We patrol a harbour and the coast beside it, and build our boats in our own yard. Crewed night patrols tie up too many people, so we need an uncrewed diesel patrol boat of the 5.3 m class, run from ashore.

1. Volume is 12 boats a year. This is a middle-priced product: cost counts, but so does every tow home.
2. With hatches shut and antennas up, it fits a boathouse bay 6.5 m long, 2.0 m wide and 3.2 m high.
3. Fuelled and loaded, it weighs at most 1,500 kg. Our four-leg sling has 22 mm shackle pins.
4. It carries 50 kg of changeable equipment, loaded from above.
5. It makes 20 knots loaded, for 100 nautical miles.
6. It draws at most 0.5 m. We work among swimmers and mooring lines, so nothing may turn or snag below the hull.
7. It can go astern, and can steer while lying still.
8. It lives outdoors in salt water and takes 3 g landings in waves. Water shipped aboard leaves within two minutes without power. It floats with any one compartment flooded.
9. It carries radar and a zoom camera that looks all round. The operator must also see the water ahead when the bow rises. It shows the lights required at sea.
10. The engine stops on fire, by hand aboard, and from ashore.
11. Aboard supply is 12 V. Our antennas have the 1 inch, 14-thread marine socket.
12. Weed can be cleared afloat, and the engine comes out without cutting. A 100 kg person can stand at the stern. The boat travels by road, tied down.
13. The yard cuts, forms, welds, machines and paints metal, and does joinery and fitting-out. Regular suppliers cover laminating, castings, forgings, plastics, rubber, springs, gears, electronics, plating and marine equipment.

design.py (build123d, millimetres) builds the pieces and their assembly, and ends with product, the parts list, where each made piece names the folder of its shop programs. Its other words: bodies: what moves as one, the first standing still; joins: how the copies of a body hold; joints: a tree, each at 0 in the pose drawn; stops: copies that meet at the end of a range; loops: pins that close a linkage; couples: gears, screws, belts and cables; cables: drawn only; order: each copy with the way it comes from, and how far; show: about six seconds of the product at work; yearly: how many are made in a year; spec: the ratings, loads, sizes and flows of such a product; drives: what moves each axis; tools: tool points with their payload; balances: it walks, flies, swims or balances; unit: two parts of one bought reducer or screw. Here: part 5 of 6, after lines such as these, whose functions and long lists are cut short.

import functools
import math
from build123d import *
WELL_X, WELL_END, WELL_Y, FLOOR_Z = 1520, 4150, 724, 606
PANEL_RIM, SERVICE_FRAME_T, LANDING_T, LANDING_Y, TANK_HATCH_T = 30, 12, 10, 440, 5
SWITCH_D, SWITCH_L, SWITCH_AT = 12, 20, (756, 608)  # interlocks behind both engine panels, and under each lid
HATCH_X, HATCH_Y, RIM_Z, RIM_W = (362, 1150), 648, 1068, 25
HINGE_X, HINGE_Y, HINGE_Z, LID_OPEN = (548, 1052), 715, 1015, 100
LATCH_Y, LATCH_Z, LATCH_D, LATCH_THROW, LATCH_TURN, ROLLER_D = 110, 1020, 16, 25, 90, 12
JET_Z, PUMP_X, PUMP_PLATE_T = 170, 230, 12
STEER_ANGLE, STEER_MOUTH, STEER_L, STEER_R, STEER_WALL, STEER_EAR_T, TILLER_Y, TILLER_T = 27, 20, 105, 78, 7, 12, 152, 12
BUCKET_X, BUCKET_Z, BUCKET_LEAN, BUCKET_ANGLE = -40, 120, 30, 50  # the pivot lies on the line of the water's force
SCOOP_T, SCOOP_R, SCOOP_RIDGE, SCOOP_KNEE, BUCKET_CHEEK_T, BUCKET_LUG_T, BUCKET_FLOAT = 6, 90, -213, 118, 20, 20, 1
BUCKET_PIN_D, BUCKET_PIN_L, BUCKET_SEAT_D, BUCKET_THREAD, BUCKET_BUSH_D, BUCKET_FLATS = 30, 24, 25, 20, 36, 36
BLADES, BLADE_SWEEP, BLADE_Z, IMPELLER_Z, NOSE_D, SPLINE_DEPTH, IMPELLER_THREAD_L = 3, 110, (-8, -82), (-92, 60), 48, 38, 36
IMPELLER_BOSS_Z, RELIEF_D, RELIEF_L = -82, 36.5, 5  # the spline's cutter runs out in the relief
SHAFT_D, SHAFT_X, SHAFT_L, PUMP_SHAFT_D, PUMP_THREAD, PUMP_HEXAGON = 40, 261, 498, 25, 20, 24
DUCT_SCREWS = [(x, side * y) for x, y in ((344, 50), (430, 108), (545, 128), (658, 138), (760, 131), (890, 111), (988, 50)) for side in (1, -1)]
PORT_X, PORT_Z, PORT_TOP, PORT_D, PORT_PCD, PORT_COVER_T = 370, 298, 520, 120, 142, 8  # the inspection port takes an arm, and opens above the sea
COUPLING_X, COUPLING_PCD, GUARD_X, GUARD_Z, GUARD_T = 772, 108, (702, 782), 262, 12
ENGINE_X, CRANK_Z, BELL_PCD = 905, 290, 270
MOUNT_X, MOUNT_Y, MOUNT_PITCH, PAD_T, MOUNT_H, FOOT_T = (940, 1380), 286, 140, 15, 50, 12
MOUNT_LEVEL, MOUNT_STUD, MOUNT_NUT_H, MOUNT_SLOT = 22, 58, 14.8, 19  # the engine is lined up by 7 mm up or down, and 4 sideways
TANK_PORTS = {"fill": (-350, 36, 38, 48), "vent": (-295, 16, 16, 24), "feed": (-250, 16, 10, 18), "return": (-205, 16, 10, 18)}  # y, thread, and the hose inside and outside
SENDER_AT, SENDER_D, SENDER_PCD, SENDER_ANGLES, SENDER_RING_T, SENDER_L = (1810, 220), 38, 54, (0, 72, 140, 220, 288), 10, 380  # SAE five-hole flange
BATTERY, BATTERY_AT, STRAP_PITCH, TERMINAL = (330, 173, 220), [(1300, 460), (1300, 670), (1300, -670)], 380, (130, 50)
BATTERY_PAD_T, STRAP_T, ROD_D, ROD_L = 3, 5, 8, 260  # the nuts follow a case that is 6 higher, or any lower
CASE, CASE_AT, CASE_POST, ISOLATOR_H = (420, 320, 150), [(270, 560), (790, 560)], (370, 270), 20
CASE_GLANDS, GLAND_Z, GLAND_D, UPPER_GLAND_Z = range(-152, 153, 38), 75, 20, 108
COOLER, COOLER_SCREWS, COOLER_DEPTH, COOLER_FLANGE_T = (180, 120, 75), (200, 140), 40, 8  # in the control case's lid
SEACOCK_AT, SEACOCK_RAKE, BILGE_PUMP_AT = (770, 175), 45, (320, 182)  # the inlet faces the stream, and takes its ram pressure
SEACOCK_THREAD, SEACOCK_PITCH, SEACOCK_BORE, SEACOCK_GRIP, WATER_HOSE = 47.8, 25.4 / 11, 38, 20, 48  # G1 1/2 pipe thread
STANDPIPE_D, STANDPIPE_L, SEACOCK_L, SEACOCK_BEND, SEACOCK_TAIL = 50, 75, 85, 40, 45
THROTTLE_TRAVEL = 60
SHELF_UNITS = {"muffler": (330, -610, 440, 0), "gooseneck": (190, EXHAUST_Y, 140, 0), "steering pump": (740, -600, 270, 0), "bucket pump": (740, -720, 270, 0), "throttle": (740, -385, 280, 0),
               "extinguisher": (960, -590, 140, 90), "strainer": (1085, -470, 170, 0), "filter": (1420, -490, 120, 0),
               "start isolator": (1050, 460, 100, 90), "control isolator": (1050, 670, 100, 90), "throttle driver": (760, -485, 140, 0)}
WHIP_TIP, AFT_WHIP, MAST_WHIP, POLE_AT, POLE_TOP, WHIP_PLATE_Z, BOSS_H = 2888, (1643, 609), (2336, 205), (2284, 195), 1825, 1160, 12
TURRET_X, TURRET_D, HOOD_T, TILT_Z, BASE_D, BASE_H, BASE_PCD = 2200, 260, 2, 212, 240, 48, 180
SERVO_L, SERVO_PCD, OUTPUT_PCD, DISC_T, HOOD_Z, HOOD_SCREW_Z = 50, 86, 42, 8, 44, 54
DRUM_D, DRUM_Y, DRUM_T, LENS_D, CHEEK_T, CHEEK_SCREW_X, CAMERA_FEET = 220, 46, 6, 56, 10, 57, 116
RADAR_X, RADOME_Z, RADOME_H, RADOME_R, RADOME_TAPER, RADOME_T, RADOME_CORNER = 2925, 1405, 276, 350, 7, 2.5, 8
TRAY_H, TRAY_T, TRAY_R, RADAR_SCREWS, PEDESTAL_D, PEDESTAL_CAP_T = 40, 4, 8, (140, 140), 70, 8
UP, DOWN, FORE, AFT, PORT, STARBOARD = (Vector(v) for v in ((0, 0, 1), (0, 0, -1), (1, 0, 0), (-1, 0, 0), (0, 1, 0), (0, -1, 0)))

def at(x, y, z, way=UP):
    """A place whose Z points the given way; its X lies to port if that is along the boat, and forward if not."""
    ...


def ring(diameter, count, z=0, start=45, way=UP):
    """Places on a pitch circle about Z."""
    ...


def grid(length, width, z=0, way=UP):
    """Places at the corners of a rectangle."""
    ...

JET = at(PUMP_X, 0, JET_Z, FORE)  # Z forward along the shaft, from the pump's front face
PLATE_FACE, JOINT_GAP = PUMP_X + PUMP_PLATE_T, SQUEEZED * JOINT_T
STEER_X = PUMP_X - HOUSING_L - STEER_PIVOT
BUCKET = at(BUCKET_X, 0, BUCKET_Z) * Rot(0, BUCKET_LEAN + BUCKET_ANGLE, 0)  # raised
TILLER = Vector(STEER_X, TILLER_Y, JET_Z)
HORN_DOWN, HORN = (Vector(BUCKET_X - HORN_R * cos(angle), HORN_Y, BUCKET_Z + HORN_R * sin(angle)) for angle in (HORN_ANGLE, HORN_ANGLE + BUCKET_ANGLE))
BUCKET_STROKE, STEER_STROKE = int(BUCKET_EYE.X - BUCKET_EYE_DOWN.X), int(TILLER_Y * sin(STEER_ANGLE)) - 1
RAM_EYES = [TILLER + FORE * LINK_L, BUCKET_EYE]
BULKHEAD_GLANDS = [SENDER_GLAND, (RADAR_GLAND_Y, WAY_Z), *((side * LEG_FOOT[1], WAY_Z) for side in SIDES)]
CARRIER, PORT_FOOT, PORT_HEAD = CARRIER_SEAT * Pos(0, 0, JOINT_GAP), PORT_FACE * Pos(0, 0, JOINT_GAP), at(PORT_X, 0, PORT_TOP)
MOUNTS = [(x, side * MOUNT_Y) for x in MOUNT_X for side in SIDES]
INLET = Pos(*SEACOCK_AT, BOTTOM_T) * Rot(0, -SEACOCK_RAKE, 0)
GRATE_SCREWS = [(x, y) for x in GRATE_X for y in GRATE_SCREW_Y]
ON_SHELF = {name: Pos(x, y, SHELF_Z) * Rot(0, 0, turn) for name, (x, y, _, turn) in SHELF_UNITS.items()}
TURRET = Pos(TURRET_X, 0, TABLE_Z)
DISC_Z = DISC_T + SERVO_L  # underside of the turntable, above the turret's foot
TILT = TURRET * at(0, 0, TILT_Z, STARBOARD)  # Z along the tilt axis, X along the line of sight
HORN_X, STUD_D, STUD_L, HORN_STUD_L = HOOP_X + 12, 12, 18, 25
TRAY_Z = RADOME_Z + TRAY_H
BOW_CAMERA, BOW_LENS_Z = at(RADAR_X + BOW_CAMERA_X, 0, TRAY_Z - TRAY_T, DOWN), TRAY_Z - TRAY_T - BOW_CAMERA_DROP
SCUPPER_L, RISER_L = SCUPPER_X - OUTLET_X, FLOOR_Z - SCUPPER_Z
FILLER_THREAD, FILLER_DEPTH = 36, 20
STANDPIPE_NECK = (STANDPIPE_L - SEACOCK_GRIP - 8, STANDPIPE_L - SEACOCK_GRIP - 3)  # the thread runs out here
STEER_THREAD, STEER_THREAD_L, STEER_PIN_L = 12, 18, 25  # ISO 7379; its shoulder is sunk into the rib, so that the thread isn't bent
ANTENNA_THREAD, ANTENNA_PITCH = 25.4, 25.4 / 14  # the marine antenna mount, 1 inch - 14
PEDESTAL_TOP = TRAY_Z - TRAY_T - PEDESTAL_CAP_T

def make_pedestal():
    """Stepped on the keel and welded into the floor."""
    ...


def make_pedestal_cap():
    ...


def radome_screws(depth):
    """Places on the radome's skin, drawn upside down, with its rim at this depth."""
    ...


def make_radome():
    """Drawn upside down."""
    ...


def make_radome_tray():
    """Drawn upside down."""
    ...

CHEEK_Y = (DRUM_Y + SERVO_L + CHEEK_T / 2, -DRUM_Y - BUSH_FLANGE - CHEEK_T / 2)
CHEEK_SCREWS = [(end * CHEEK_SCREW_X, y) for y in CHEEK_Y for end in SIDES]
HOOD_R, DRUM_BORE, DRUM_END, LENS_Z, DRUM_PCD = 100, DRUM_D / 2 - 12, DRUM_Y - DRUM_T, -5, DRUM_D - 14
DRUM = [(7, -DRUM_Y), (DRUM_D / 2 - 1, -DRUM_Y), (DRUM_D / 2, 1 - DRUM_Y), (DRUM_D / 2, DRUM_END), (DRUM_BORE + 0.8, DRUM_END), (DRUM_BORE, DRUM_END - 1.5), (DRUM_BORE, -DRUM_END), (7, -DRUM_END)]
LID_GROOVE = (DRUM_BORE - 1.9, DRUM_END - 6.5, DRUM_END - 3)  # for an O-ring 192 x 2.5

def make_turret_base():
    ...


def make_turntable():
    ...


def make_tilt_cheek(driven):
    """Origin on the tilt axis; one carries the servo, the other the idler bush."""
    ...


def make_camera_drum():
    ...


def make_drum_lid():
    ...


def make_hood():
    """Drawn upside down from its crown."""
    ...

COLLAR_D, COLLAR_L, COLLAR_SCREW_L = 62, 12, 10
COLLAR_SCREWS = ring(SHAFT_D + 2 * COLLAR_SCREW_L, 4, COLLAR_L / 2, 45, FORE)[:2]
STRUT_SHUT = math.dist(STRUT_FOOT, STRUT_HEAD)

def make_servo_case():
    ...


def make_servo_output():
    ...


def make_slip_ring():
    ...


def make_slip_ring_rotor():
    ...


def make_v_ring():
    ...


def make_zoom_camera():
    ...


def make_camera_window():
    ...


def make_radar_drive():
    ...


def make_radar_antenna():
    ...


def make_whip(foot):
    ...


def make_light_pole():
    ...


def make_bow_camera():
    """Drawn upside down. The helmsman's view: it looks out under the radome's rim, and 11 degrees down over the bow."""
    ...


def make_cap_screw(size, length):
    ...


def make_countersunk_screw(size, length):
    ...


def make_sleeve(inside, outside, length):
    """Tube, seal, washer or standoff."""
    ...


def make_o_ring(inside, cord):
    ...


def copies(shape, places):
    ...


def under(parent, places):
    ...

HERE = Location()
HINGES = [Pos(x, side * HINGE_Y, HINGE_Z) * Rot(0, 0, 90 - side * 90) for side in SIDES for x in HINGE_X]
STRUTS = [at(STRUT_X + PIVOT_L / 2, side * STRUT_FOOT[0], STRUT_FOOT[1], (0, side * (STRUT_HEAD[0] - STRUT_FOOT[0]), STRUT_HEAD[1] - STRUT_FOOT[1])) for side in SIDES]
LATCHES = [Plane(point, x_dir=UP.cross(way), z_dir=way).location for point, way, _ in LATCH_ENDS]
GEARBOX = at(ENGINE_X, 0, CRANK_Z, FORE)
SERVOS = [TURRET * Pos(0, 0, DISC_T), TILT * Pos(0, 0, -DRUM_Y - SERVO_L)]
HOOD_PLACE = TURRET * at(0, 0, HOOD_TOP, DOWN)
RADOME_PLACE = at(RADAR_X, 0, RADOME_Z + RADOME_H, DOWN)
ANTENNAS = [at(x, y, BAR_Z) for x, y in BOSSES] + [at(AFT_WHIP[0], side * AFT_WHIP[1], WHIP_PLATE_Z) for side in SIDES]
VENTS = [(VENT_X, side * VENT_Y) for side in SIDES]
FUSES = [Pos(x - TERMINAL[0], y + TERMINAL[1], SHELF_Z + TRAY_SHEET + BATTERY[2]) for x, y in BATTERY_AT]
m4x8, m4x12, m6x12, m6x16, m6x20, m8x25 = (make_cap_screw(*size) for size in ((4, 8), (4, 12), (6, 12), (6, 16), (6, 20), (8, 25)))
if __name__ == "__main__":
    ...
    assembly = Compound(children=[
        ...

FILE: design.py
        ANTENNAS[2] * Pos(0, 0, BOSS_H) * make_light_pole(),  # Light pole-1
        *copies(make_whip(WHIP_PLATE_Z), [place * Pos(0, 0, BOSS_H) for place in ANTENNAS[3:]]),  # Aft whip antenna
        Pos(RADAR_X, 0, 0) * make_pedestal(),  # Pedestal-1
        Pos(RADAR_X, 0, PEDESTAL_TOP) * make_pedestal_cap(),  # Pedestal cap-1
        at(RADAR_X, 0, TRAY_Z, DOWN) * make_radome_tray(),  # Radome tray-1
        Pos(RADAR_X, 0, TRAY_Z) * make_radar_drive(),  # Radar drive-1
        Pos(RADAR_X, 0, TRAY_Z) * make_radar_antenna(),  # Radar antenna-1
        *copies(m8x25, under(Pos(RADAR_X, 0, PEDESTAL_TOP), grid(*RADAR_SCREWS, way=DOWN))),  # Radar screw
        BOW_CAMERA * make_bow_camera(),  # Bow camera-1
        RADOME_PLACE * make_radome(),  # Radome-1
        *copies(m4x8, under(RADOME_PLACE, radome_screws(RADOME_H))),  # Radome screw
        TURRET * make_turret_base(),  # Turret base-1
        *copies(m6x16, under(TURRET, ring(BASE_PCD, 4, DISC_T))),  # Turret screw
        TURRET * make_slip_ring(),  # Slip ring-1
        TURRET * make_slip_ring_rotor(),  # Slip ring rotor-1
        TURRET * make_v_ring(),  # Turret seal-1
        *copies(make_servo_case(), SERVOS),  # Servo case
        *copies(make_servo_output(), SERVOS),  # Servo output
        *copies(make_cap_screw(5, 12), [servo * place for servo in SERVOS for place in ring(SERVO_PCD, 4, 6)]),  # Servo screw
        *copies(make_cap_screw(4, 16), [*under(TURRET, ring(OUTPUT_PCD, 4, DISC_Z + DISC_T)), *under(TILT, ring(OUTPUT_PCD, 4, -DRUM_END))]),  # Output screw
        TURRET * make_turntable(),  # Turntable-1
        TURRET * Pos(0, CHEEK_Y[0], TILT_Z) * make_tilt_cheek(True),  # Servo cheek-1
        TURRET * Pos(0, CHEEK_Y[1], TILT_Z) * make_tilt_cheek(False),  # Idler cheek-1
        *copies(make_cap_screw(5, 16), [TURRET * Pos(x, y, DISC_Z + DISC_T + CHEEK_T) for x, y in CHEEK_SCREWS]),  # Cheek screw
        TILT * make_camera_drum(),  # Camera drum-1
        TILT * Pos(0, 0, -DRUM_Y) * make_sleeve(3.5, 2 * DRUM[0][0], DRUM_T),  # Drum cable seal-1
        TILT * make_zoom_camera(),  # Zoom camera-1
        *copies(m4x12, under(TILT, ring(CAMERA_FEET, 2, -DRUM_Y, 0, DOWN))),  # Camera screw
        TILT * make_camera_window(),  # Camera window-1
        TILT * make_drum_lid(),  # Drum lid-1
        TILT * Pos(0, 0, sum(LID_GROOVE[1:]) / 2) * make_o_ring(192, 2.5),  # Drum O-ring-1
        *copies(make_countersunk_screw(4, 12), under(TILT, ring(DRUM_PCD, 4, DRUM_Y))),  # Drum screw
        HOOD_PLACE * make_hood(),  # Turret hood-1
        *copies(m4x8, under(TURRET, ring(TURRET_D, 4, HOOD_SCREW_Z, way=FORE))),  # Hood screw
    ])


# ---------------------------------------------------------------- product
PLATE, BAR, CASTING, STAINLESS, RUBBER, FOAM, ACETAL = "aluminium 5052-H32", "aluminium 6061-T6", "aluminium A356", "stainless steel 316", "rubber CR", "foam", "acetal (POM)"
BOTTOM_PLATE = "aluminium 5083-H116"  # stronger beside its welds, for landings in waves
ORANGE, BLACK, GREY, BARE, STEEL = "#e8600f paint", "#141416 paint", "#8a8f94 paint", "aluminium", "stainless steel"


def made(material, finish, names):
    return {name: {"folder": name.lower().replace(" ", "_"), "material": material, "finish": finish} for name in names.split(", ")}


def bought(what, finish, grams=None, *threads, **more):
    return {"bought": what, "finish": finish, **({"grams": grams} if grams else {}), **({"threads": list(threads)} if threads else {}), **more}


def screws(lock, **kinds):
    """Stainless screws and nuts. Liquid thread lock also seals those that pass through the hull; those that hold plastics have a nylon patch."""
    return {name: {"bought": f"{kind.replace('_', ' ')} {lock}", "finish": STEEL, "material": STAINLESS} for kind, names in kinds.items() for name in names.split(", ")}


def thread(male, size, pitch, place, length):
    """A thread that runs down from a place."""
    return {"male": male, "d": size, "pitch": pitch, "from": list(place.position), "to": list((place * Pos(0, 0, -length)).position)}


def n(piece, *numbers):
    return [f"{piece}-{number}" for number in numbers or (1,)]


def each(piece, count):
    return n(piece, *range(1, count + 1))


def named(names):
    """Copies by name; a name without a number is its piece's first."""
    return [name if name[-1].isdigit() else f"{name}-1" for name in (names.split(", ") if isinstance(names, str) else names)]


def join(how, first, others):
    return [[*named(first), other, how] for other in named(others)]


def put(names, *moves, **more):
    """A step of the order; the moves lead from the place outward."""
    return {"put": [name if name[0] == "@" else named(name)[0] for name in (names.split(", ") if isinstance(names, str) else names)], **({"path": [list(move) for move in moves]} if moves else {}), **more}


def group(name, *steps):
    return {"group": name, "steps": list(steps)}


def by_hatch(names, x, y, *first):
    """What stands about x, y in the engine bay goes in by the hatch."""
    here = sum(first, Vector(x, y, 0))
    moves = [*first, Vector(0, -here.Y, 0), Vector(sum(HATCH_X) / 2 - here.X, 0, 0), UP * 1200]
    return put(names, *(move for move in moves if move.length > 1))


LIFT = UP * 1200
HANDS = [(1, 1, "Port"), (2, -1, "Starboard")]  # copy number, side and name
SERVO = "sealed hollow-shaft servo actuator IP67 24 V 30 W: brushless motor, strain wave gear 50:1, cross roller bearing, absolute encoder, RS-485 driver"
ENGINE = "inboard motor: marine turbo diesel engine 110 kW at 4000 rpm with throttle lever, fuel stop solenoid, CAN monitor, speed sensor, raw water pump, exhaust riser, 12 V starter with its relay fed apart, and 150 A alternator"
GEARS = "marine gearbox 1:1, drop 120, with neutral and reverse by two solenoids 12 V 24 W"
CYLINDER = "hydraulic cylinder 32/20 x 150, 70 bar, with bushed eye and absolute position sensor"
THROTTLE = "linear actuator 12 V 20 W 200 N, stroke 60, with potentiometer and limit switches"
RADAR = "radar scanner 24 V 25 W with 48 rpm gear motor, encoder and rotary joint"
STRUT, LATCH, SLIP_RING = "gas strut 22/10, 350 N, stroke 235, with bushed eyes", "quarter-turn compression latch M16 x 1.5 IP66, roller cam 25, 1000 N, with stops and detents", "sealed slip ring IP67, 12 ways 2 A with Ethernet"
SHAFT_SEAL = "carbon ring shaft seal 40 with bellows, flange and set-screwed collar, for 3 mm of shaft movement"
HUB_SEAL = "mechanical face seal 32 x 48, silicon carbide faces, 10 bar, 10 m/s"
THRUST = "matched pair of taper roller bearings 31305, back to back with spacers, 25 x 62 x 42"
ANTENNA_SOCKET = thread(False, ANTENNA_THREAD, ANTENNA_PITCH, at(0, 0, 0, DOWN), 25)
STUD = thread(True, STUD_D, 1.75, HERE, STUD_L)
PIVOT_SCREW = bought("shoulder screw ISO 7379 12 x 12 M10, thread lock", STEEL, None, thread(True, 10, 1.5, HERE, 16), material=STAINLESS)
GLAND = bought("cable gland M20 x 1.5 IP68", "black plastic", 15, thread(True, GLAND_D, 1.5, HERE, 9))

PIECES = {
    **made(BOTTOM_PLATE, ORANGE, "Keel aft, Keel fore, Hull bottom, Port forefoot, Starboard forefoot"),
    **made(PLATE, ORANGE, "Hull strake, Port bow plate, Starboard bow plate, Hull side aft, Hull side fore, Shoulder, Transom, "
           "Stern deck, Aft deck, Bow deck, Engine bulkhead, Bow bulkhead, Pump pocket, Pump plate, Grate bar, Grate strap, Well floor, Port well side, Starboard well side, Bow coaming, Side cap, Aft cap, Bow cap, "
           "End hatch coaming, Side hatch coaming, Hatch rim, Gutter, Gutter seat, Port lid, Starboard lid, Lid stiffener, Hinge block, Hinge ear, Strut bar, Strut lug, Lug base, "
           "Stern lifting lug, Bow lifting lug, Bow eye, Vent bridge, Mast pad, Latch keeper, Bucket lug, Service frame, Service panel, "
           "Lower service frame, Lower service panel, Hatch landing, Tank hatch, Air trunk, Lashing eye, Switch seat"),
    **made(PLATE, BARE, "Aft frame, Middle frame, Fore frame, Stringer, Aft bay frame, Middle bay frame, Fore bay frame, Port engine bed, Starboard engine bed, Mount pad, Port shelf, Starboard shelf, "
           "Tank shell, Tank top, Tank end, Tank baffle, Tank bearer, Tank flange, Sender ring, Mast bearer, Battery tray, Coupling guard, Inspection flange, Inspection cover"),
    **made(PLATE, GREY, "Power case, Control case, Case end, Case lid, Control case lid"),
    **made(PLATE, BLACK, "Platform, Platform skirt, Platform knee, Vent cap, Bucket scoop, Bucket plate, Bucket cheek, Bucket horn, Mast foot, Crossbar cap, Mast table, Aft table skirt, Fore table skirt, "
           "Cleat base, Whip plate, Pedestal cap, Radome tray, Turret hood, Servo cheek, Idler cheek"),
    "Stern cleat": {"folder": "cleat", "material": PLATE, "finish": BLACK},
    "Bow cleat": {"folder": "cleat", "material": PLATE, "finish": ORANGE},
    **made(BAR, ORANGE, "Rubbing strake, Vent neck, Filler neck, Scupper pipe, Scupper riser"),
    **made(BAR, BARE, "Bilge stub, Exhaust outlet, Standpipe, Inspection tube, Tail cone, Case post, Guard sleeve"),
    **made(BAR, BLACK, "Port mast leg, Starboard mast leg, Crossbar, Antenna boss, Pedestal, Turret base, Turntable, Camera drum, Drum lid"),
    **made(CASTING, BLACK, "Intake duct, Pump housing, Nozzle, Steering nozzle"),
    **made(STAINLESS, "hard chrome", "Drive shaft"),  # so that its splines don't gall in the impeller
    **made(STAINLESS, STEEL, "Impeller, Pump shaft, Seal sleeve, Hinge pin, Link, Link web, Link pin, Bucket pin, Battery strap"),
    **made(STAINLESS, "chrome", "Hoop, Hoop foot, Hoop shelf"),
    **made(ACETAL, "white plastic", "Wear ring"),
    **made(ACETAL, "black plastic", "Pivot bush, Jet bush, Bucket bush"),
    **made(RUBBER, "black rubber", "Flange gasket, Carrier gasket, Cylinder gasket, Inspection gasket, Service gasket, Lower service gasket, Tank hatch gasket, Mast gasket, Battery pad, Shaft bumper"),
    **made(FOAM, "black rubber", "Lid gasket, Case gasket, Battery liner"),
    **made("ASA", "#25282b plastic", "Radome"),
    **made("FR4", "green plastic", "Controller board"),
    "Engine": bought(ENGINE, "#5b6168 paint", 232000, *(thread(False, 10, 1.5, at(0, 0, 0, AFT) * place, 22) for place in ring(BELL_PCD, 4))),
    "Crankshaft": bought(ENGINE, "steel", 30000),
    "Gearbox case": bought(GEARS, "#5b6168 paint", 12000),
    "Gearbox input": bought(GEARS, "steel", 4000),
    "Gearbox output": bought(GEARS, "steel", 5000, *(thread(False, 8, 1.25, place, 13) for place in ring(COUPLING_PCD, 4, COUPLING_X - ENGINE_X, way=DOWN))),
    "Coupling": bought("torsional rubber coupling 500 N m with splined hub", "black paint", 3000),
    "Engine mount": bought("marine engine mount 150 kg with M16 levelling stud, slotted base and snubbers at 2 mm", "black rubber", 1300, thread(True, 16, 2, at(0, 0, MOUNT_H + MOUNT_STUD), MOUNT_STUD), material="steel"),
    "Cylinder barrel": bought(CYLINDER, "black paint", 1000),
    "Cylinder rod": bought(CYLINDER, STEEL, 700, material=STAINLESS),
    "Hydraulic pump": bought("reversing hydraulic pump 12 V 300 W with lock valves, reservoir and RS-485 driver", "#2a4f8f paint", 5000),
    "Throttle actuator": bought(THROTTLE, "black plastic", 1300),
    "Throttle rod": bought(THROTTLE, STEEL, 200),
    "Throttle driver": bought("actuator position controller IP67, 12 V 5 A: H-bridge, potentiometer input, RS-485", "#2a4f8f paint", 350),
    "Muffler": bought("waterlock muffler for 76 mm hose", "#55585c plastic", 4500),
    "Gooseneck": bought("wet exhaust gooseneck for 76 mm hose", "#55585c plastic", 1800),
    "Exhaust flap": bought("rubber exhaust flap for a 76 mm outlet, with band clamp", "black rubber", 200, material="rubber EPDM"),
    "Scupper flap": bought("rubber non-return flap for a 108 mm outlet, with band clamp", "black rubber", 280, material=RUBBER),
    "Trunk drain": bought("duckbill drain grommet for a 20 mm hole", "black rubber", material=RUBBER),
    "Spline boot": bought("impeller boot 48 to 40 with two lips and band clamp, packed with marine grease", "black rubber", 40, material="rubber NBR"),
    "Check valve": bought("duckbill non-return valve 28 mm, with hose clamp", "black plastic", 60),
    **{piece: bought(f"swivel tank elbow M{size} x 1.5 with seal and {tail} mm hose tail{more}", STEEL, grams, thread(True, size, 1.5, HERE, SENDER_RING_T), material=STAINLESS)
       for piece, name, more, grams in (("Fill elbow", "fill", "", 400), ("Vent elbow", "vent", "", 110), ("Fuel pickup", "feed", ", dip tube and shut-off cock", 220), ("Return elbow", "return", "", 90))
       for _, size, tail, _ in [TANK_PORTS[name]]},
    "Extinguisher": bought("automatic clean agent fire extinguisher 2 kg, with a pressure switch that opens on discharge", "red paint", 4600),
    "Strainer": bought("raw water strainer 38 mm", "black plastic", 1400),
    "Fuel filter": bought("fuel filter and water separator with shut-off valve", "white paint", 1700),
    "Seacock": bought("composite seacock G1 1/2 with 45 degree swivel tail for 38 mm hose, thread sealant", "black plastic", 650, thread(False, SEACOCK_THREAD, SEACOCK_PITCH, at(0, 0, 0, DOWN), SEACOCK_GRIP + 3)),
    "Bilge pump": bought("bilge pump 12 V 40 W 3000 l/h with level switch", "#c0281e plastic", 600),
    "Blower": bought("in-line blower 12 V 40 W for 100 mm duct", "white plastic", 600),
    "Tank sender": bought("fuel level sender 380 mm, SAE five-hole flange with gasket", STEEL, 350),
    "Filler cap": bought("flush filler cap M36 x 1.5 with seal", "#3a1a0c plastic", 25, thread(True, FILLER_THREAD, 1.5, HERE, 16)),
    "Tank vent": bought("swivel tank vent M20 x 1.5 with 225 mm riser, flame screen, spill valve, seal and 16 mm hose tail", "black plastic", 110, thread(True, GLAND_D, 1.5, HERE, 10)),
    "Drain plug": bought("drain plug M20 x 1.5 with seal", "black plastic", 10, thread(True, GLAND_D, 1.5, HERE, 10)),
    "Deck plate": bought("watertight screw-out deck plate 200", "#e8600f plastic", 450),
    "Anode": bought("zinc anode 50 x 14", "zinc", 160, material="zinc"),
    "Gas strut tube": bought(STRUT, "black paint", 330),
    "Gas strut rod": bought(STRUT, "chrome", 200),
    "Latch body": bought(LATCH, STEEL, 55, thread(True, LATCH_D, 1.5, HERE, 14)),
    "Latch spindle": bought(LATCH, STEEL, 20),
    "Latch cam": bought(LATCH, STEEL, 25),
    "Shaft seal": bought(SHAFT_SEAL, "black plastic", 300),
    "Shaft seal collar": bought(SHAFT_SEAL, STEEL, 170, *(thread(False, 6, 1, place, COLLAR_SCREW_L) for place in COLLAR_SCREWS)),
    "Hub seal": bought(HUB_SEAL, "#44484d plastic", 25),
    "Hub seal head": bought(HUB_SEAL, STEEL, 70),
    "Thrust bearing outer": bought(THRUST, "steel", 350),
    "Thrust bearing inner": bought(THRUST, "steel", 230),
    "Cone O-ring": bought("ORING 58x2.5", "black rubber", material="rubber NBR"),
    "Drum O-ring": bought("ORING 192x2.5", "black rubber", material="rubber EPDM"),
    "Turret seal": bought("V-ring seal 228", "black rubber", material="rubber EPDM"),
    "Battery": bought("sealed AGM battery 12 V 100 Ah, group 31", "#303236 plastic", 32000),
    "Battery rod": bought("threaded rod DIN 976 M8 x 260, thread lock", STEEL, None, thread(True, ROD_D, 1.25, at(0, 0, ROD_L), ROD_L), material=STAINLESS),
    "Start fuse": bought("battery terminal fuse 300 A with post clamp and cover", "#c0281e plastic", 120),
    "Control fuse": bought("battery terminal fuse 150 A, and 20 A for a standing feed, with post clamp and cover", "#c0281e plastic", 120),
    "Battery isolator": bought("remote latching battery isolator switch 12 V 500 A with hand knob", "#c0281e plastic", 700),
    "Case mount": bought("rubber mount 25 x 20, M6 male and female", "black rubber", 30, thread(True, 6, 1, HERE, 8), thread(False, 6, 1, at(0, 0, ISOLATOR_H), 9), material="steel"),
    "Fuse box": bought("fuse box 12 V 150 A with 20 breakers switched over RS-485, 4 of them on a standing feed", "black plastic", 1500),
    "Charge splitter": bought("charge splitter 12 V 200 A", "#2a4f8f paint", 1000),
    "Converter": bought("isolated DC converter 12 V to 24 V 240 W", "#2a4f8f paint", 1300),
    "Run relay": bought("contactor 12 V 100 A", "black plastic", 450),
    "Computer": bought("fanless computer 24 V 45 W with inertial sensor, CAN, RS-485 and Ethernet switch", "#44484d paint", 2800),
    "Radio": bought("data radio 24 V 20 W with stop channel and AIS, four outside antennas", "#44484d paint", 600),
    "Case cooler": bought("air-to-air enclosure heat exchanger IP67, 12 W/K, with two fans 24 V 12 W and gasket", "#44484d paint", 1600,
                          *(thread(False, 4, 0.7, place, COOLER_FLANGE_T - 1) for place in grid(*COOLER_SCREWS, way=DOWN))),
    "Case gland": GLAND,
    "Bulkhead gland": GLAND,
    "Table gland": GLAND,
    "Antenna bush": bought("rubber cable sleeve 10 x 5.5", "black rubber", material=RUBBER),
    "Cable grommet": bought("grommet for a 20 mm hole", "black rubber", material=RUBBER),
    "Drum cable seal": bought("rubber cable seal 14 x 3.5", "black rubber", material="rubber EPDM"),

    "Hose grommet": bought("grommet for a 25 mm hole and an 18 mm hose", "black rubber", material="rubber NBR"),
    "Vent grommet": bought("grommet for a 31 mm hole and a 24 mm hose", "black rubber", material="rubber NBR"),
    "Fill grommet": bought("grommet for a 55 mm hole and a 48 mm hose", "black rubber", material="rubber NBR"),
    "Network socket": bought("RJ45 bayonet socket IP68, M20 x 1.5", "#e0c050 plastic", 25, thread(True, GLAND_D, 1.5, HERE, 18)),
    "Emergency stop button": bought("emergency stop button IP67, M20 x 1.5", "red plastic", 70, thread(True, GLAND_D, 1.5, HERE, 12)),
    "Interlock switch": bought("plunger switch M12 x 1 IP67, opens after 4 mm of release, thread lock", "black plastic", 40,
                               thread(True, SWITCH_D, 1, at(0, 0, SERVICE_FRAME_T - 1), SERVICE_FRAME_T - 1 + SWITCH_L)),
    "Side light": bought("LED side light 12 V 2 W", "black plastic", 150),
    "Stern light": bought("LED stern light 12 V 2 W", "chrome", 250, STUD),
    "Horn": bought("horn 12 V 30 W", "black plastic", 400, thread(True, STUD_D, 1.75, HERE, HORN_STUD_L)),
    "Sensor head": bought("navigation camera 110 degrees with satellite compass, IP67, 24 V 8 W over Ethernet", "black plastic", 900, STUD),
    "Bow camera": bought("navigation camera 110 degrees, IP67, 24 V 4 W over Ethernet", "black plastic", 350, STUD),
    "Light pole": bought("all-round LED light 12 V 2 W on a pole, 1 inch - 14", "black plastic", 350, ANTENNA_SOCKET),
    "Mast whip antenna": bought("data link whip antenna 1.5 m, 1 inch - 14", "black plastic", 600, ANTENNA_SOCKET),
    "Aft whip antenna": bought("VHF whip antenna 1.7 m, 1 inch - 14", "black plastic", 700, ANTENNA_SOCKET),
    "Radar drive": bought(RADAR, "#44484d paint", 4500, *(thread(False, 8, 1.25, place, 18) for place in grid(*RADAR_SCREWS, way=DOWN))),
    "Radar antenna": bought(RADAR, "white plastic", 1500),
    "Servo case": bought(SERVO, "#44484d paint", 480),
    "Servo output": bought(SERVO, "steel", 220, *(thread(False, 4, 0.7, place, 12) for place in ring(OUTPUT_PCD, 4, SERVO_L))),
    "Slip ring": bought(SLIP_RING, "black plastic", 10),
    "Slip ring rotor": bought(SLIP_RING, "black plastic", 5),
    "Zoom camera": bought("zoom camera 30x, 24 V 6 W, Ethernet", "#44484d paint", 600, *(thread(False, 4, 0.7, place, 10) for place in ring(CAMERA_FEET, 2, -DRUM_END, 0, DOWN))),
    "Camera window": bought("coated glass window 56 x 12", "clear", material="glass"),
    "Pivot screw": PIVOT_SCREW,
    "Strut screw": PIVOT_SCREW,
    "Steering screw": bought("shoulder screw ISO 7379 16 x 25 M12, thread lock", STEEL, None, thread(True, STEER_THREAD, 1.75, HERE, STEER_THREAD_L), material=STAINLESS),
    "Standoff": {"bought": "STANDOFF M3x12"},
    **screws("nylon patch", ISO4762_M3x8="Board screw", ISO4762_M4x8="Deck plate screw, Unit screw, Side light screw, Radome screw, Hood screw, Cooler screw", ISO4762_M4x10="Blower screw"),
    **screws("thread lock", ISO4762_M4x12="Camera screw", ISO4762_M4x16="Output screw", ISO4762_M5x12="Servo screw, Sender screw", ISO4762_M5x16="Cone screw, Cheek screw",
             ISO4762_M6x60="Guard screw", ISO4762_M6x12="Vent screw, Shelf screw, Case lid screw, Hoop screw", ISO4762_M6x16="Gutter screw, Turret screw, Anode screw, Carrier screw, Service screw, Lower service screw", ISO4762_M6x20="Inspection screw, Cylinder screw",
             ISO4026_M6x10="Collar screw", ISO4026_M8x10="Oil plug", ISO4032_M20="Bucket nut", ISO4762_M8x16="Tank screw", ISO4762_M8x25="Coupling screw, Mast screw, Radar screw", ISO4762_M8x30="Nozzle screw", ISO4762_M10x20="Mount screw",
             ISO4762_M10x30="Gearbox screw", ISO4762_M10x45="Pump screw", ISO10642_M4x12="Drum screw", ISO10642_M5x16="Duct screw, Grate screw, Tank hatch screw", ISO4032_M8="Strap nut", ISO4032_M16="Mount nut", ISO4032_M12="Stud nut"),
    "Hinge clip": {"bought": "DIN6799 8", "finish": STEEL, "material": STAINLESS},
    "Link clip": {"bought": "DIN6799 12", "finish": STEEL, "material": STAINLESS},
    "Bucket washer": {"bought": "ISO7089 M20", "finish": STEEL, "material": STAINLESS},
    "Strap washer": {"bought": "ISO7089 M8", "finish": STEEL, "material": STAINLESS},
    "Latch nut": {"bought": "ISO4035 M16x1.5", "finish": STEEL, "material": STAINLESS},
}
# The impeller is screwed on with thread lock; the drive enters at its nose, so that the thread takes no torque
PIECES["Pump shaft"]["threads"] = [thread(True, PUMP_THREAD, 2.5, at(0, 0, IMPELLER_BOSS_Z + 30), 25)]
PIECES["Impeller"]["threads"] = [thread(False, PUMP_THREAD, 2.5, at(0, 0, IMPELLER_BOSS_Z, DOWN), IMPELLER_THREAD_L)]
PIECES["Standpipe"]["threads"] = [thread(True, SEACOCK_THREAD, SEACOCK_PITCH, at(0, 0, STANDPIPE_L), STANDPIPE_L - STANDPIPE_NECK[1])]
PIECES["Bucket pin"]["threads"] = [thread(True, BUCKET_THREAD, 2.5, at(0, 0, -3 - BUCKET_LUG_T), 23)]

FRAMES, BAY_FRAMES = "Aft frame, Middle frame, Fore frame", ("Aft bay frame", "Middle bay frame", "Fore bay frame")
BODIES = {
    "hull": n("Keel aft"),
    "crankshaft": named("Crankshaft, Gearbox input"),
    "impeller": named("Impeller, Spline boot, Drive shaft, Pump shaft, Seal sleeve, Hub seal head, Thrust bearing inner, Shaft seal collar, Coupling, Gearbox output") + each("Shaft bumper", 2) + each("Collar screw", 2) + each("Coupling screw", 4),
    "steering nozzle": n("Steering nozzle") + each("Jet bush", 4),
    "steering rod": n("Cylinder rod", 1),
    "steering link": n("Link web", 1) + n("Link", 1, 2) + n("Link pin", 1, 2) + n("Link clip", 1, 2),
    "bucket": n("Bucket horn") + n("Jet bush", 5, 6) + [name for piece in ("scoop", "plate", "cheek", "bush") for name in each(f"Bucket {piece}", 2)] + n("Anode", 3, 4) + n("Anode screw", 3, 4),
    "bucket rod": n("Cylinder rod", 2),
    "bucket link": n("Link web", 2) + n("Link", 3, 4) + n("Link pin", 3, 4) + n("Link clip", 3, 4),
    "throttle rod": n("Throttle rod"),
    "turret": named("Turntable, Servo output-1, Slip ring rotor, Servo cheek, Idler cheek, Servo case-2, Pivot bush, Turret hood") + each("Output screw", 4) + each("Cheek screw", 4) + n("Servo screw", 5, 6, 7, 8) + each("Hood screw", 4),
    "camera": named("Camera drum, Servo output-2, Zoom camera, Camera window, Drum lid, Drum O-ring, Drum cable seal, Pivot screw") + n("Output screw", 5, 6, 7, 8) + each("Camera screw", 2) + each("Drum screw", 4),
    "radar antenna": n("Radar antenna"),
}
# All welds are MIG fillets and outside-corner seams in 5356 wire; the hoop is TIG welded. Only the main seams are listed
JOINS = [
    *join("weld", "Keel aft", "Keel fore, Transom, Engine bulkhead, Pump plate, Pump pocket, Standpipe"), *join("weld", "Grate strap-1", each("Grate bar", 4)), *join("weld", "Grate strap-2", each("Grate bar", 4)),
    *join("weld", "Keel fore", FRAMES), *join("weld", "Port bow plate", "Starboard bow plate"), *join("weld", "Pump pocket", "Pump plate, Transom, Bucket lug-1, Bucket lug-2"),
    *join("weld", "Transom", [*each("Bilge stub", 2), *each("Platform knee", 4), "Exhaust outlet", "Stern deck", "Platform", "Platform skirt"]),
    *join("weld", "Platform", [*each("Platform knee", 4), "Platform skirt"]),
    *join("weld", "Engine bulkhead", "Well floor, Aft deck, Aft cap, Service frame, Lower service frame"), *join("weld", "Pedestal", "Keel fore, Pedestal cap"),
    *join("weld", "Well floor", f"Bow bulkhead, Pedestal, Hatch landing, Stringer-1, Stringer-2, {FRAMES}"), *join("weld", "Well floor", each("Lashing eye", 4)), *join("weld", "Hatch landing", "Engine bulkhead, Aft frame, Stringer-1, Stringer-2"),
    *join("weld", "Bow deck", "Bow coaming"), *join("weld", "Stern deck", "Aft deck, End hatch coaming-1"), *join("weld", "Aft deck", "End hatch coaming-2, Filler neck"),
    *join("weld", "End hatch coaming-1", "Gutter seat-1"), *join("weld", "Gutter", "Strut bar"), *join("weld", "End hatch coaming-2", "Gutter seat-2"),
    *join("weld", "Tank shell", "Tank baffle, Tank end-1, Tank end-2, Tank top"), *join("weld", "Tank top", "Tank end-1, Tank end-2, Sender ring, Tank flange"),
    *join("weld", "Port shelf", "Battery tray-1, Battery tray-2"), *join("weld", "Starboard shelf", "Battery tray-3"),
    *join("weld", "Crossbar", [*each("Antenna boss", 3), *each("Crossbar cap", 2), "Mast table"]), *join("weld", "Mast table", "Aft table skirt, Fore table skirt"),
    *join("weld", "Hoop", "Hoop foot, Hoop shelf"), *join("weld", "Inspection tube", each("Inspection flange", 2)),
    *join("weld", "Bucket scoop-1", "Bucket scoop-2"), *join("weld", "Bucket horn", "Bucket plate-2"), *join("weld", "Link web-1", n("Link", 1, 2)), *join("weld", "Link web-2", n("Link", 3, 4)),
    *join("weld", "Power case", n("Case end", 1, 2)), *join("weld", "Control case", n("Case end", 3, 4)),
    *join("glue", "Keel aft", "Intake duct"), *join("glue", "Gutter", "End hatch coaming-1, End hatch coaming-2"),  # bedded in sealant, beside their screws
    *join("glue", "Pump shaft", "Seal sleeve"), *join("glue", "Drive shaft", each("Shaft bumper", 2)), *join("glue", "Tank hatch", each("Deck plate", 2)),
    *join("clamp", "Battery-1", "Start fuse"), *join("clamp", "Battery-2", "Control fuse-1"), *join("clamp", "Battery-3", "Control fuse-2"),
    *join("clamp", "Impeller", "Spline boot"), *join("clamp", "Exhaust outlet", "Exhaust flap"), *join("clamp", "Bilge pump-1", "Check valve-1"), *join("clamp", "Bilge pump-2", "Check valve-2"),
    *([boss, bush, "press"] for boss, bush in zip(each("Antenna boss", 5), each("Antenna bush", 5))),
    *join("glue", "Keel aft", each("Bilge pump", 2)),  # only the strainer base is bonded, and the pump unclips from it
    *([f"Battery {metal}-{k}", f"Battery {soft}-{k}", "glue"] for metal, soft in (("strap", "pad"), ("tray", "liner")) for k in (1, 2, 3)),
    *join("snap", "Engine bulkhead", "Hose grommet-1, Hose grommet-2, Vent grommet, Fill grommet"),
    *join("snap", "Aft frame", "Cable grommet-1"), *join("snap", "Middle frame", "Cable grommet-2"), *join("snap", "Crossbar", "Cable grommet-3"), *join("snap", "Pedestal", n("Cable grommet", 4, 5)),
    *join("glue", "Case lid", "Case gasket-1"), *join("glue", "Control case lid", "Case gasket-2"),
    *join("glue", "Turret base", "Turret seal, Slip ring"), *join("glue", "Turntable", "Slip ring rotor"),  # the slip ring is potted in soft silicone, and the V-ring's body stuck down
    *join("glue", "Camera drum", "Camera window"), *join("press", "Camera drum", "Drum cable seal"),
    *join("press", "Control case", each("Standoff", 4)),
    *join("press", "Pump housing", "Thrust bearing outer, Hub seal"), *join("press", "Pump shaft", "Thrust bearing inner"), *join("press", "Seal sleeve", "Hub seal head"),  # bearings and seals are drawn at their nominal sizes
    *join("press", "Steering nozzle", each("Jet bush", 4)), *join("press", "Bucket horn", n("Jet bush", 5, 6)), *join("press", "Idler cheek", "Pivot bush"),
]
JOINTS = [
    {"name": "impeller", "type": "hinge", "on": "hull", "moves": "impeller", "at": JET.position, "axis": AFT},
    {"name": "crankshaft", "type": "hinge", "on": "hull", "moves": "crankshaft", "at": GEARBOX.position, "axis": FORE},
    {"name": "steering", "type": "hinge", "on": "hull", "moves": "steering nozzle", "at": (STEER_X, 0, JET_Z), "axis": UP, "range": [-STEER_ANGLE, STEER_ANGLE]},
    {"name": "steering cylinder", "type": "slide", "on": "hull", "moves": "steering rod", "at": RAM_EYES[0], "axis": AFT, "range": [-STEER_STROKE, STEER_STROKE]},
    {"name": "steering link", "type": "hinge", "on": "steering rod", "moves": "steering link", "at": RAM_EYES[0], "axis": UP},
    {"name": "bucket", "type": "hinge", "on": "hull", "moves": "bucket", "at": BUCKET.position, "axis": STARBOARD, "range": [0, BUCKET_ANGLE]},
    {"name": "bucket cylinder", "type": "slide", "on": "hull", "moves": "bucket rod", "at": RAM_EYES[1], "axis": AFT, "range": [0, BUCKET_STROKE]},
    {"name": "bucket link", "type": "hinge", "on": "bucket rod", "moves": "bucket link", "at": RAM_EYES[1], "axis": STARBOARD},
    {"name": "throttle", "type": "slide", "on": "hull", "moves": "throttle rod", "at": (ON_SHELF["throttle"] * Pos(0, 0, 50)).position, "axis": AFT, "range": [0, THROTTLE_TRAVEL]},
    {"name": "camera pan", "type": "hinge", "on": "hull", "moves": "turret", "at": TURRET.position, "axis": UP},
    {"name": "camera tilt", "type": "hinge", "on": "turret", "moves": "camera", "at": TILT.position, "axis": STARBOARD, "range": [-30, 90]},
    {"name": "radar", "type": "hinge", "on": "hull", "moves": "radar antenna", "at": (RADAR_X, 0, TRAY_Z), "axis": DOWN},
]
LOOPS = [{"between": ["steering link", "steering nozzle"], "at": TILLER, "axis": UP}, {"between": ["bucket link", "bucket"], "at": HORN, "axis": STARBOARD}]
STOPS, LID_STEPS = [], []
for k, side, Hand in HANDS:
    hand, pair, out = Hand.lower(), (2 * k - 1, 2 * k), PORT * side
    ears, bay_frames = n("Hinge ear", *range(4 * k - 3, 4 * k + 1)), ", ".join(f"{name}-{k}" for name in BAY_FRAMES)
    BODIES[f"{hand} lid"] = named(f"{Hand} lid, Lid gasket-{k}, Strut lug-{k}, Strut screw-{k + 2}") + n("Latch keeper", *pair) + n("Lid stiffener", *pair) + n("Hinge block", *pair) + n("Hinge pin", *pair) + n("Hinge clip", *pair)
    latches = {f"{hand} {end} latch": number for end, number in zip(("aft", "fore"), pair)}
    BODIES.update({f"{hand} strut": n("Gas strut tube", k), f"{hand} strut rod": n("Gas strut rod", k), **{latch: n("Latch spindle", number) + n("Latch cam", number) for latch, number in latches.items()}})
    JOINS += [
        *join("weld", f"Hull bottom-{k}", f"Keel aft, Keel fore, {Hand} forefoot, Hull strake-{k}, Transom, Engine bulkhead, Aft frame, Stringer-{k}, {bay_frames}, {Hand} engine bed"),
        *join("weld", f"{Hand} forefoot", f"Keel fore, {Hand} bow plate, Middle frame, Fore frame, Bow bulkhead, Stringer-{k}"),
        *join("weld", f"Hull strake-{k}", f"{Hand} bow plate, Hull side aft-{k}, Hull side fore-{k}, Transom"),
        *join("weld", f"Hull side aft-{k}", f"Hull side fore-{k}, Transom, Engine bulkhead, {bay_frames}, Stern deck, Aft deck, Shoulder-{k}"),
        *join("weld", f"Hull side fore-{k}", f"{Hand} bow plate, Shoulder-{k}, Rubbing strake-{k}, {FRAMES}"),
        *join("weld", f"{Hand} bow plate", f"Shoulder-{k}, Bow deck, Bow bulkhead, Bow eye"),
        *join("weld", f"Shoulder-{k}", f"{Hand} well side, Bow deck, Bow cleat-{k}, Bow lifting lug-{k}"),
        *join("weld", f"Stringer-{k}", f"Engine bulkhead, Bow bulkhead, Tank bearer-1, Tank bearer-2, {FRAMES}"),
        *join("weld", f"{Hand} engine bed", f"Engine bulkhead, Transom, Mount pad-{k}, Mount pad-{k + 2}"),
        *join("weld", f"{Hand} shelf", f"Engine bulkhead, Transom, {bay_frames}"),
        *join("weld", f"{Hand} well side", f"Well floor, Engine bulkhead, Bow bulkhead, Bow coaming, Side cap-{k}, Bow cap-{k}, Whip plate-{k}"),
        *join("weld", f"Side hatch coaming-{k}", ["Aft deck", "End hatch coaming-1", "End hatch coaming-2", f"Hatch rim-{k}", f"Switch seat-{k}", *ears]),
        *join("weld", "Aft deck", f"Cleat base-{k}, Lug base-{k}, Vent neck-{k}, {bay_frames}"), *join("weld", f"Cleat base-{k}", f"Stern cleat-{k}"),
        *join("weld", f"Lug base-{k}", f"Stern lifting lug-{k}"), *join("weld", f"Vent neck-{k}", f"Vent bridge-{k}"),
        *join("weld", f"{Hand} lid", [*n("Lid stiffener", *pair), *n("Hinge block", *pair), *n("Latch keeper", *pair), f"Strut lug-{k}"]), *join("glue", f"{Hand} lid", f"Lid gasket-{k}"),
        *join("weld", f"{Hand} mast leg", f"Mast foot-{k}, Crossbar"), *join("weld", "Well floor", f"Mast pad-{k}"), *join("weld", f"Whip plate-{k}", f"Antenna boss-{k + 3}, Engine bulkhead"),
        *join("weld", f"Mast bearer-{k}", "Engine bulkhead, Aft frame, Well floor"),
        *join("weld", f"Bucket cheek-{k}", [*each("Bucket plate", 2), f"Bucket scoop-{k}"]), *join("weld", f"Bucket scoop-{k}", each("Bucket plate", 2)), *join("press", f"Bucket cheek-{k}", f"Bucket bush-{k}"),
        *join("weld", "Bow coaming", f"Bow cap-{k}"), *join("weld", "Engine bulkhead", f"Air trunk-{k}"), *join("snap", f"Air trunk-{k}", f"Trunk drain-{k}"),
        *join("weld", f"Scupper pipe-{k}", f"Scupper riser-{k}, Transom, Engine bulkhead, {bay_frames}"), *join("weld", "Well floor", f"Scupper riser-{k}"), *join("clamp", f"Scupper pipe-{k}", f"Scupper flap-{k}"),
    ]
    strut = STRUTS[k - 1]
    JOINTS += [
        {"name": f"{hand} lid", "type": "hinge", "on": "hull", "moves": f"{hand} lid", "at": HINGES[2 * k - 2].position, "axis": AFT * side, "range": [0, LID_OPEN],
         "after": dict.fromkeys(latches, LATCH_TURN), "holds_by": [f"Gas strut tube-{k}", f"Gas strut rod-{k}"]},
        *({"name": latch, "type": "hinge", "on": "hull", "moves": latch, "at": LATCHES[number - 1].position, "axis": AFT * side, "range": [0, LATCH_TURN],
           "holds_by": [f"Latch body-{number}", f"Latch spindle-{number}"]} for latch, number in latches.items()),
        {"name": f"{hand} strut", "type": "hinge", "on": "hull", "moves": f"{hand} strut", "at": strut.position, "axis": FORE * side},
        {"name": f"{hand} strut rod", "type": "slide", "on": f"{hand} strut", "moves": f"{hand} strut rod", "at": strut.position, "axis": Plane(strut).z_dir},
    ]
    LOOPS.append({"between": [f"{hand} strut rod", f"{hand} lid"], "at": (strut * Pos(0, 0, STRUT_SHUT)).position, "axis": FORE})
    STOPS += [{"joint": f"{hand} lid", "at": LID_OPEN, "between": [f"Gas strut tube-{k}", f"Gas strut rod-{k}"]},
              *({"joint": latch, "at": end, "between": [f"Latch body-{number}", f"Latch spindle-{number}"]} for latch, number in latches.items() for end in (0, LATCH_TURN))]
    LID_STEPS += [
        group(f"{hand} lid", put(f"{Hand} lid"), put([*n("Lid stiffener", *pair), *n("Latch keeper", *pair), f"Strut lug-{k}"], DOWN * 150), put(n("Hinge block", *pair), out * 150), put(f"Lid gasket-{k}", DOWN * 150)),
        put(f"Gas strut tube-{k}, Gas strut rod-{k}", FORE * 100, DOWN * 300), put(f"Strut screw-{k}", FORE * 100, DOWN * 300), put(f"@{hand} lid", LIFT), put(f"Strut screw-{k + 2}", FORE * 60, DOWN * 300),
    ]

DRIVES = [
    {"joint": "impeller", "by": named("Engine, Crankshaft"), "rated": 260, "peak": 300, "speed": 24000},
    {"joint": "steering cylinder", "by": named("Cylinder barrel-1, Cylinder rod-1"), "rated": 1800, "peak": 3400, "speed": 65, "brake": True},
    {"joint": "bucket cylinder", "by": named("Cylinder barrel-2, Cylinder rod-2"), "rated": 3000, "peak": 3400, "speed": 65, "brake": True},  # as it pulls; it pushes 5600
    {"joint": "throttle", "by": named("Throttle actuator, Throttle rod"), "rated": 150, "peak": 200, "speed": 50},
    {"joint": "camera pan", "by": named("Servo case-1, Servo output-1"), "rated": 4, "peak": 8, "speed": 60},
    {"joint": "camera tilt", "by": named("Servo case-2, Servo output-2"), "rated": 4, "peak": 8, "speed": 60},
    {"joint": "radar", "by": named("Radar drive, Radar antenna"), "rated": 1, "peak": 2, "speed": 288},
]


def sided(step):
    """The same steps to port and to starboard."""
    return [one for hand in HANDS for one in step(*hand)]


def one_by_one(piece, places, distance, *then, first=1):
    """Each copy is drawn out along its own axis."""
    return [put(n(piece, first + k), Plane(place).z_dir * distance, *then) for k, place in enumerate(places)]


# The pump plate is tacked with a machined duct bolted to it as the gauge; the order leaves that out
HULL_STEPS = [
    put("Keel aft"), put("Keel fore", LIFT), put("Standpipe, Pump plate", LIFT), put("Pump pocket", LIFT), put(each("Bucket lug", 2), AFT * 600),
    *sided(lambda k, side, Hand: [put(f"Hull bottom-{k}", Vector(0, side * 1000, 400)), put(f"{Hand} forefoot", Vector(600, side * 1000, 400))]),
    put("Engine bulkhead", LIFT), *(put(each(name, 2), LIFT) for name in BAY_FRAMES),
    *sided(lambda k, side, Hand: [group(f"scupper {k}", put(f"Scupper pipe-{k}"), put(f"Scupper riser-{k}", UP * 200)), put(f"@scupper {k}", FORE * (SCUPPER_L - 40), LIFT)]),
    put(f"Bow bulkhead, {FRAMES}", LIFT), put(each("Stringer", 2), LIFT), put("Lower service frame", FORE * 100, LIFT),
    put("Port engine bed, Starboard engine bed", LIFT), put([*each("Mount pad", 4), *each("Tank bearer", 2)], LIFT), put("Transom", AFT * 600),
    *sided(lambda k, side, Hand: [put(f"{name}-{number}", PORT * side * 1000) for name, number in (("Hull strake", k), (f"{Hand} bow plate", 1), ("Hull side aft", k), ("Hull side fore", k))]),
    *sided(lambda k, side, Hand: [put(f"{Hand} shelf", STARBOARD * side * 110, UP * 150, STARBOARD * side * 40, LIFT)]),
    *(by_hatch(f"Battery tray-{k}", *BATTERY_AT[k - 1], UP * 50) for k in (1, 2, 3)), put([*each("Bilge stub", 2), "Exhaust outlet"], AFT * 600),
    put([*each("Mast bearer", 2), "Pedestal", "Hatch landing"], LIFT), put(n("Cable grommet", 1, 2, 4), AFT * 15, LIFT),
    put("Well floor", LIFT), put(each("Air trunk", 2), FORE * 100, LIFT), put("Service frame", FORE * 100, LIFT), put("Port well side, Starboard well side", LIFT), put(each("Shoulder", 2), LIFT), put("Bow deck", LIFT), put("Bow coaming", LIFT),
    put(each("Whip plate", 2), LIFT), put([*each("Side cap", 2), *each("Mast pad", 2), *each("Lashing eye", 4), *n("Antenna boss", 4, 5)], LIFT), put("Aft cap, Bow cap-1, Pedestal cap", LIFT), put("Bow cap-2", LIFT),
    put("Stern deck", LIFT), put("Aft deck", LIFT), put("End hatch coaming-1, End hatch coaming-2", LIFT), put(each("Side hatch coaming", 2), LIFT),
    put([*each("Gutter seat", 2), *each("Switch seat", 2), *each("Hinge ear", 8)], LIFT), put(each("Hatch rim", 2), LIFT),
    put([*each("Cleat base", 2), *each("Bow cleat", 2), *each("Lug base", 2), *each("Bow lifting lug", 2), *each("Vent neck", 2), *each("Rubbing strake", 2), "Filler neck"], LIFT),
    put([*each("Stern cleat", 2), *each("Stern lifting lug", 2), *each("Vent bridge", 2)], LIFT), put("Bow eye", FORE * 600),
    put(each("Platform knee", 4), AFT * 600), put("Platform", LIFT), put("Platform skirt", AFT * 600),
]
BAY_STEPS = [
    *(by_hatch(name, WELL_X, TANK_PORTS[port][0], AFT * 25, UP * 100) for name, port in (("Hose grommet-1", "feed"), ("Hose grommet-2", "return"), ("Vent grommet", "vent"), ("Fill grommet", "fill"))),
    by_hatch("Flange gasket", PLATE_FACE, 0, FORE * 300), put("Intake duct", UP * 150, FORE * 144, UP * 400, PORT * 200, UP * 480, AFT * 50, LIFT), put(each("Duct screw", len(DUCT_SCREWS)), DOWN * 100),
    group("grate", put("Grate strap-1"), put(each("Grate bar", 4), UP * 50), put("Grate strap-2", DOWN * 50)), put("@grate", DOWN * 100), put(each("Grate screw", len(GRATE_SCREWS)), DOWN * 100),
    put("Carrier gasket", FORE * 100, LIFT), put("Shaft seal, Shaft seal collar", FORE * 100, LIFT), put(each("Carrier screw", 4), FORE * 100, LIFT),
    by_hatch(each("Bilge pump", 2), BILGE_PUMP_AT[0], 0, UP * 500), put(each("Check valve", 2), FORE * 100, LIFT), put("Seacock", Plane(INLET).z_dir * 30, LIFT),
    *(step for k in (1, 2) for step in (put(f"Cylinder gasket-{k}", FORE * 300, LIFT), put(f"Cylinder barrel-{k}, Cylinder rod-{k}", FORE * 160, UP * 300, FORE * 150, LIFT),
                                          put(n("Cylinder screw", *range(4 * k - 3, 4 * k + 1)), FORE * 300, LIFT))),
    *(by_hatch(f"{piece}-{k}", *BATTERY_AT[k - 1], UP * 250) for piece in ("Battery liner", "Battery") for k in (2, 1, 3)),
    *(step for k in (2, 1, 3) for two in [(2 * k - 1, 2 * k)] for step in (
        by_hatch(n("Battery rod", *two), *BATTERY_AT[k - 1], UP * 20), by_hatch(f"Battery pad-{k}", *BATTERY_AT[k - 1], UP * 50), by_hatch(f"Battery strap-{k}", *BATTERY_AT[k - 1], UP * 50),
        by_hatch(n("Strap washer", *two), *BATTERY_AT[k - 1], UP * 50), by_hatch(n("Strap nut", *two), *BATTERY_AT[k - 1], UP * 50))),
    *(by_hatch(name, *tuple(place.position)[:2], UP * 40) for name, place in zip(("Start fuse", "Control fuse-1", "Control fuse-2"), FUSES)),
    *(by_hatch(f"Bulkhead gland-{k + 1}", WELL_X, y, AFT * 12, UP * max(0, 660 - z), AFT * 100) for k, (y, z) in enumerate(BULKHEAD_GLANDS)),
    *(by_hatch(name, *SHELF_UNITS[unit][:2], UP * 130) for name, unit in (
        ("Fuel filter", "filter"), ("Extinguisher", "extinguisher"), ("Hydraulic pump-2", "bucket pump"), ("Hydraulic pump-1", "steering pump"), ("Throttle driver", "throttle driver"), ("Strainer", "strainer"), ("Muffler", "muffler"),
        ("Battery isolator-2", "control isolator"), ("Battery isolator-1", "start isolator"))),
    put("Gooseneck", UP * 5, PORT * 100, FORE * 340, LIFT), by_hatch("Throttle actuator, Throttle rod", *SHELF_UNITS["throttle"][:2], UP * 130),
    *(by_hatch(n("Shelf screw", 2 * k + 1, 2 * k + 2), x, y, *(UP * 400,) if k != 1 else (UP * 20, PORT * 80, UP * 300)) for k, (x, y, _, _) in enumerate(SHELF_UNITS.values())),
    group("power case", put("Power case"), put(n("Case end", 1, 2), UP * 300), put("Fuse box, Charge splitter, Converter, Run relay", UP * 300), put(each("Unit screw", 8), UP * 300), put([*each("Case gland", 9), *n("Case gland", *range(18, 24))], STARBOARD * 100)),
    group("control case", put("Control case"), put(n("Case end", 3, 4), UP * 300), put(each("Standoff", 4), DOWN * 100), put("Computer, Radio, Controller board", UP * 300), put([*n("Unit screw", 9, 10, 11, 12), *each("Board screw", 4)], UP * 300),
          put([*n("Case gland", *range(10, 18), 24, 25), "Network socket"], STARBOARD * 100)),
    group("power lid", put("Case lid"), put("Case gasket-1", DOWN * 100)),
    group("control lid", put("Control case lid"), put("Case gasket-2", DOWN * 100), put("Case cooler", UP * 100), put(each("Cooler screw", 4), DOWN * 100)),
    *(step for k, case in ((1, "power"), (2, "control")) for four in [range(4 * k - 3, 4 * k + 1)] for step in (
        by_hatch(n("Case mount", *four), *CASE_AT[k - 1], UP * 200), by_hatch(f"@{case} case", *CASE_AT[k - 1], UP * 150), by_hatch(n("Case post", *four), *CASE_AT[k - 1], UP * 180),
        by_hatch(f"@{case} lid", *CASE_AT[k - 1], UP * 100), by_hatch(n("Case lid screw", *four), *CASE_AT[k - 1], UP * 100))),
    group("inspection tube", put("Inspection tube"), put("Inspection flange-1", DOWN * 100), put("Inspection flange-2", UP * 100)),
    *(by_hatch(name, PORT_X, 0, UP * 30) for name in ("Inspection gasket-1", "@inspection tube")),
    *(by_hatch(f"Inspection screw-{k + 1}", PORT_X, 0, UP * 25, place.position * 0.6, UP * 300) for k, place in enumerate(ring(PORT_PCD, 4))),
    *(by_hatch(name, PORT_X, 0, UP * 30) for name in ("Inspection gasket-2", "Inspection cover", n("Inspection screw", 5, 6, 7, 8))),
    by_hatch(each("Engine mount", 4), 1200, 0, UP * 150), by_hatch(each("Mount screw", 8), 1200, 0, UP * 150), by_hatch(n("Mount nut", 5, 6, 7, 8), 1200, 0, UP * 150),
    by_hatch("Engine, Crankshaft", 1200, 0, UP * 135),
    *(put(f"Mount nut-{k + 1}", UP * 50, PORT * math.copysign(35, y), UP * 420, Vector(756 - x, 0, 0), LIFT) for k, (x, y) in enumerate(MOUNTS)),
    put("Gearbox case, Gearbox input, Gearbox output", AFT * 35, LIFT), put(n("Gearbox screw", 1, 4), AFT * 40, PORT * 50, LIFT), put(n("Gearbox screw", 2, 3), AFT * 40, LIFT),
    put("Coupling", AFT * 6, LIFT), put(n("Coupling screw", 1, 4), AFT * 27, PORT * 30, LIFT), put(n("Coupling screw", 2, 3), AFT * 27, STARBOARD * 30, LIFT),
    *sided(lambda k, side, Hand: [by_hatch(f"Blower-{k}", *VENTS[k - 1], DOWN * 100),
                                  *(by_hatch(f"Blower screw-{2 * k + end}", *VENTS[k - 1], way * 30, DOWN * 150) for end, way in ((-1, PORT), (0, STARBOARD)))]),
]
JET_STEPS = [
    put(n("Anode", 1, 2), AFT * 600), put(n("Anode screw", 1, 2), AFT * 600),
    group("shaft", put("Drive shaft"), put("Shaft bumper-1", AFT * 50), put("Shaft bumper-2", FORE * 50)), put("@shaft", AFT * 1100),
    *one_by_one("Collar screw", under(CARRIER, COLLAR_SCREWS), 30, LIFT), put(each("Guard sleeve", 2), LIFT), put("Coupling guard", LIFT), put(each("Guard screw", 2), LIFT),
    *(step for k, (link, way) in enumerate((("steering link", UP), ("bucket link", PORT))) for step in (
        group(link, put(f"Link web-{k + 1}"), put(f"Link-{2 * k + 1}", way * 50), put(f"Link-{2 * k + 2}", way * -50)), put(f"@{link}", AFT * 600),
        put(f"Link pin-{2 * k + 2}", way * 50, AFT * 600), put(f"Link clip-{2 * k + 2}", AFT * 600))),
    group("pump", put("Pump housing"), put("Wear ring", FORE * 250), put("Thrust bearing outer, Thrust bearing inner", AFT * 200), put("Pump shaft", AFT * 250), put("Seal sleeve", FORE * 250),
          put("Hub seal, Hub seal head", FORE * 250), put("Impeller", FORE * 250), put("Spline boot", FORE * 100),
          group("tail cone", put("Tail cone"), put("Cone O-ring", FORE * 100)), put("@tail cone", AFT * 200), put([*each("Cone screw", 3), "Oil plug"], AFT * 200)),
    put("@pump", AFT * 700), put(each("Pump screw", 4), AFT * 700), put("Nozzle", AFT * 500), put(each("Nozzle screw", 4), AFT * 500),
    group("steering nozzle", put("Steering nozzle"), put("Jet bush-1", DOWN * 30, FORE * 100), put("Jet bush-2", UP * 30, FORE * 100), put("Jet bush-3", UP * 50), put("Jet bush-4", DOWN * 50)),
    put("@steering nozzle", AFT * 400), put("Steering screw-1", UP * 50, AFT * 400), put("Steering screw-2", DOWN * 50, AFT * 400), put("Link pin-1", UP * 50, AFT * 400), put("Link clip-1", AFT * 5, DOWN * 100, AFT * 400),
    group("bucket", put("Bucket plate-1"), *(put(name, Plane(BUCKET).z_dir * 200) for name in (*each("Bucket scoop", 2), "Bucket plate-2", "Bucket horn")),
          put("Jet bush-5", PORT * 30, FORE * 100), put("Jet bush-6", STARBOARD * 30, FORE * 100),
          *sided(lambda k, side, Hand: [put(f"Bucket cheek-{k}", PORT * side * 100), put(f"Bucket bush-{k}", STARBOARD * side * 40, DOWN * 100),
                                        *(put(f"{piece}-{k + 2}", PORT * side * 100) for piece in ("Anode", "Anode screw"))])),
    put("@bucket", AFT * 600),
    *sided(lambda k, side, Hand: [put(f"Bucket pin-{k}", PORT * side * 100, AFT * 400), *(put(f"Bucket {piece}-{k}", STARBOARD * side * 30, DOWN * 300) for piece in ("washer", "nut"))]),
    put("Link pin-3", PORT * 50, DOWN * 15, AFT * 600), put("Link clip-3", AFT * 20, STARBOARD * 150), put("Exhaust flap", AFT * 40, DOWN * 200), put(each("Scupper flap", 2), AFT * 600),
]
MAST_STEPS = [
    group("tank", put("Tank shell"), put("Tank baffle", LIFT), put("Tank end-1", AFT * 200), put("Tank end-2", FORE * 200), put("Tank top", LIFT), put("Sender ring, Tank flange", LIFT)),
    put("@tank", UP * 20, AFT * 40, LIFT), put(each("Tank screw", 4), LIFT), put("Tank sender, Fill elbow, Vent elbow, Fuel pickup, Return elbow", LIFT), put(each("Sender screw", 5), LIFT),
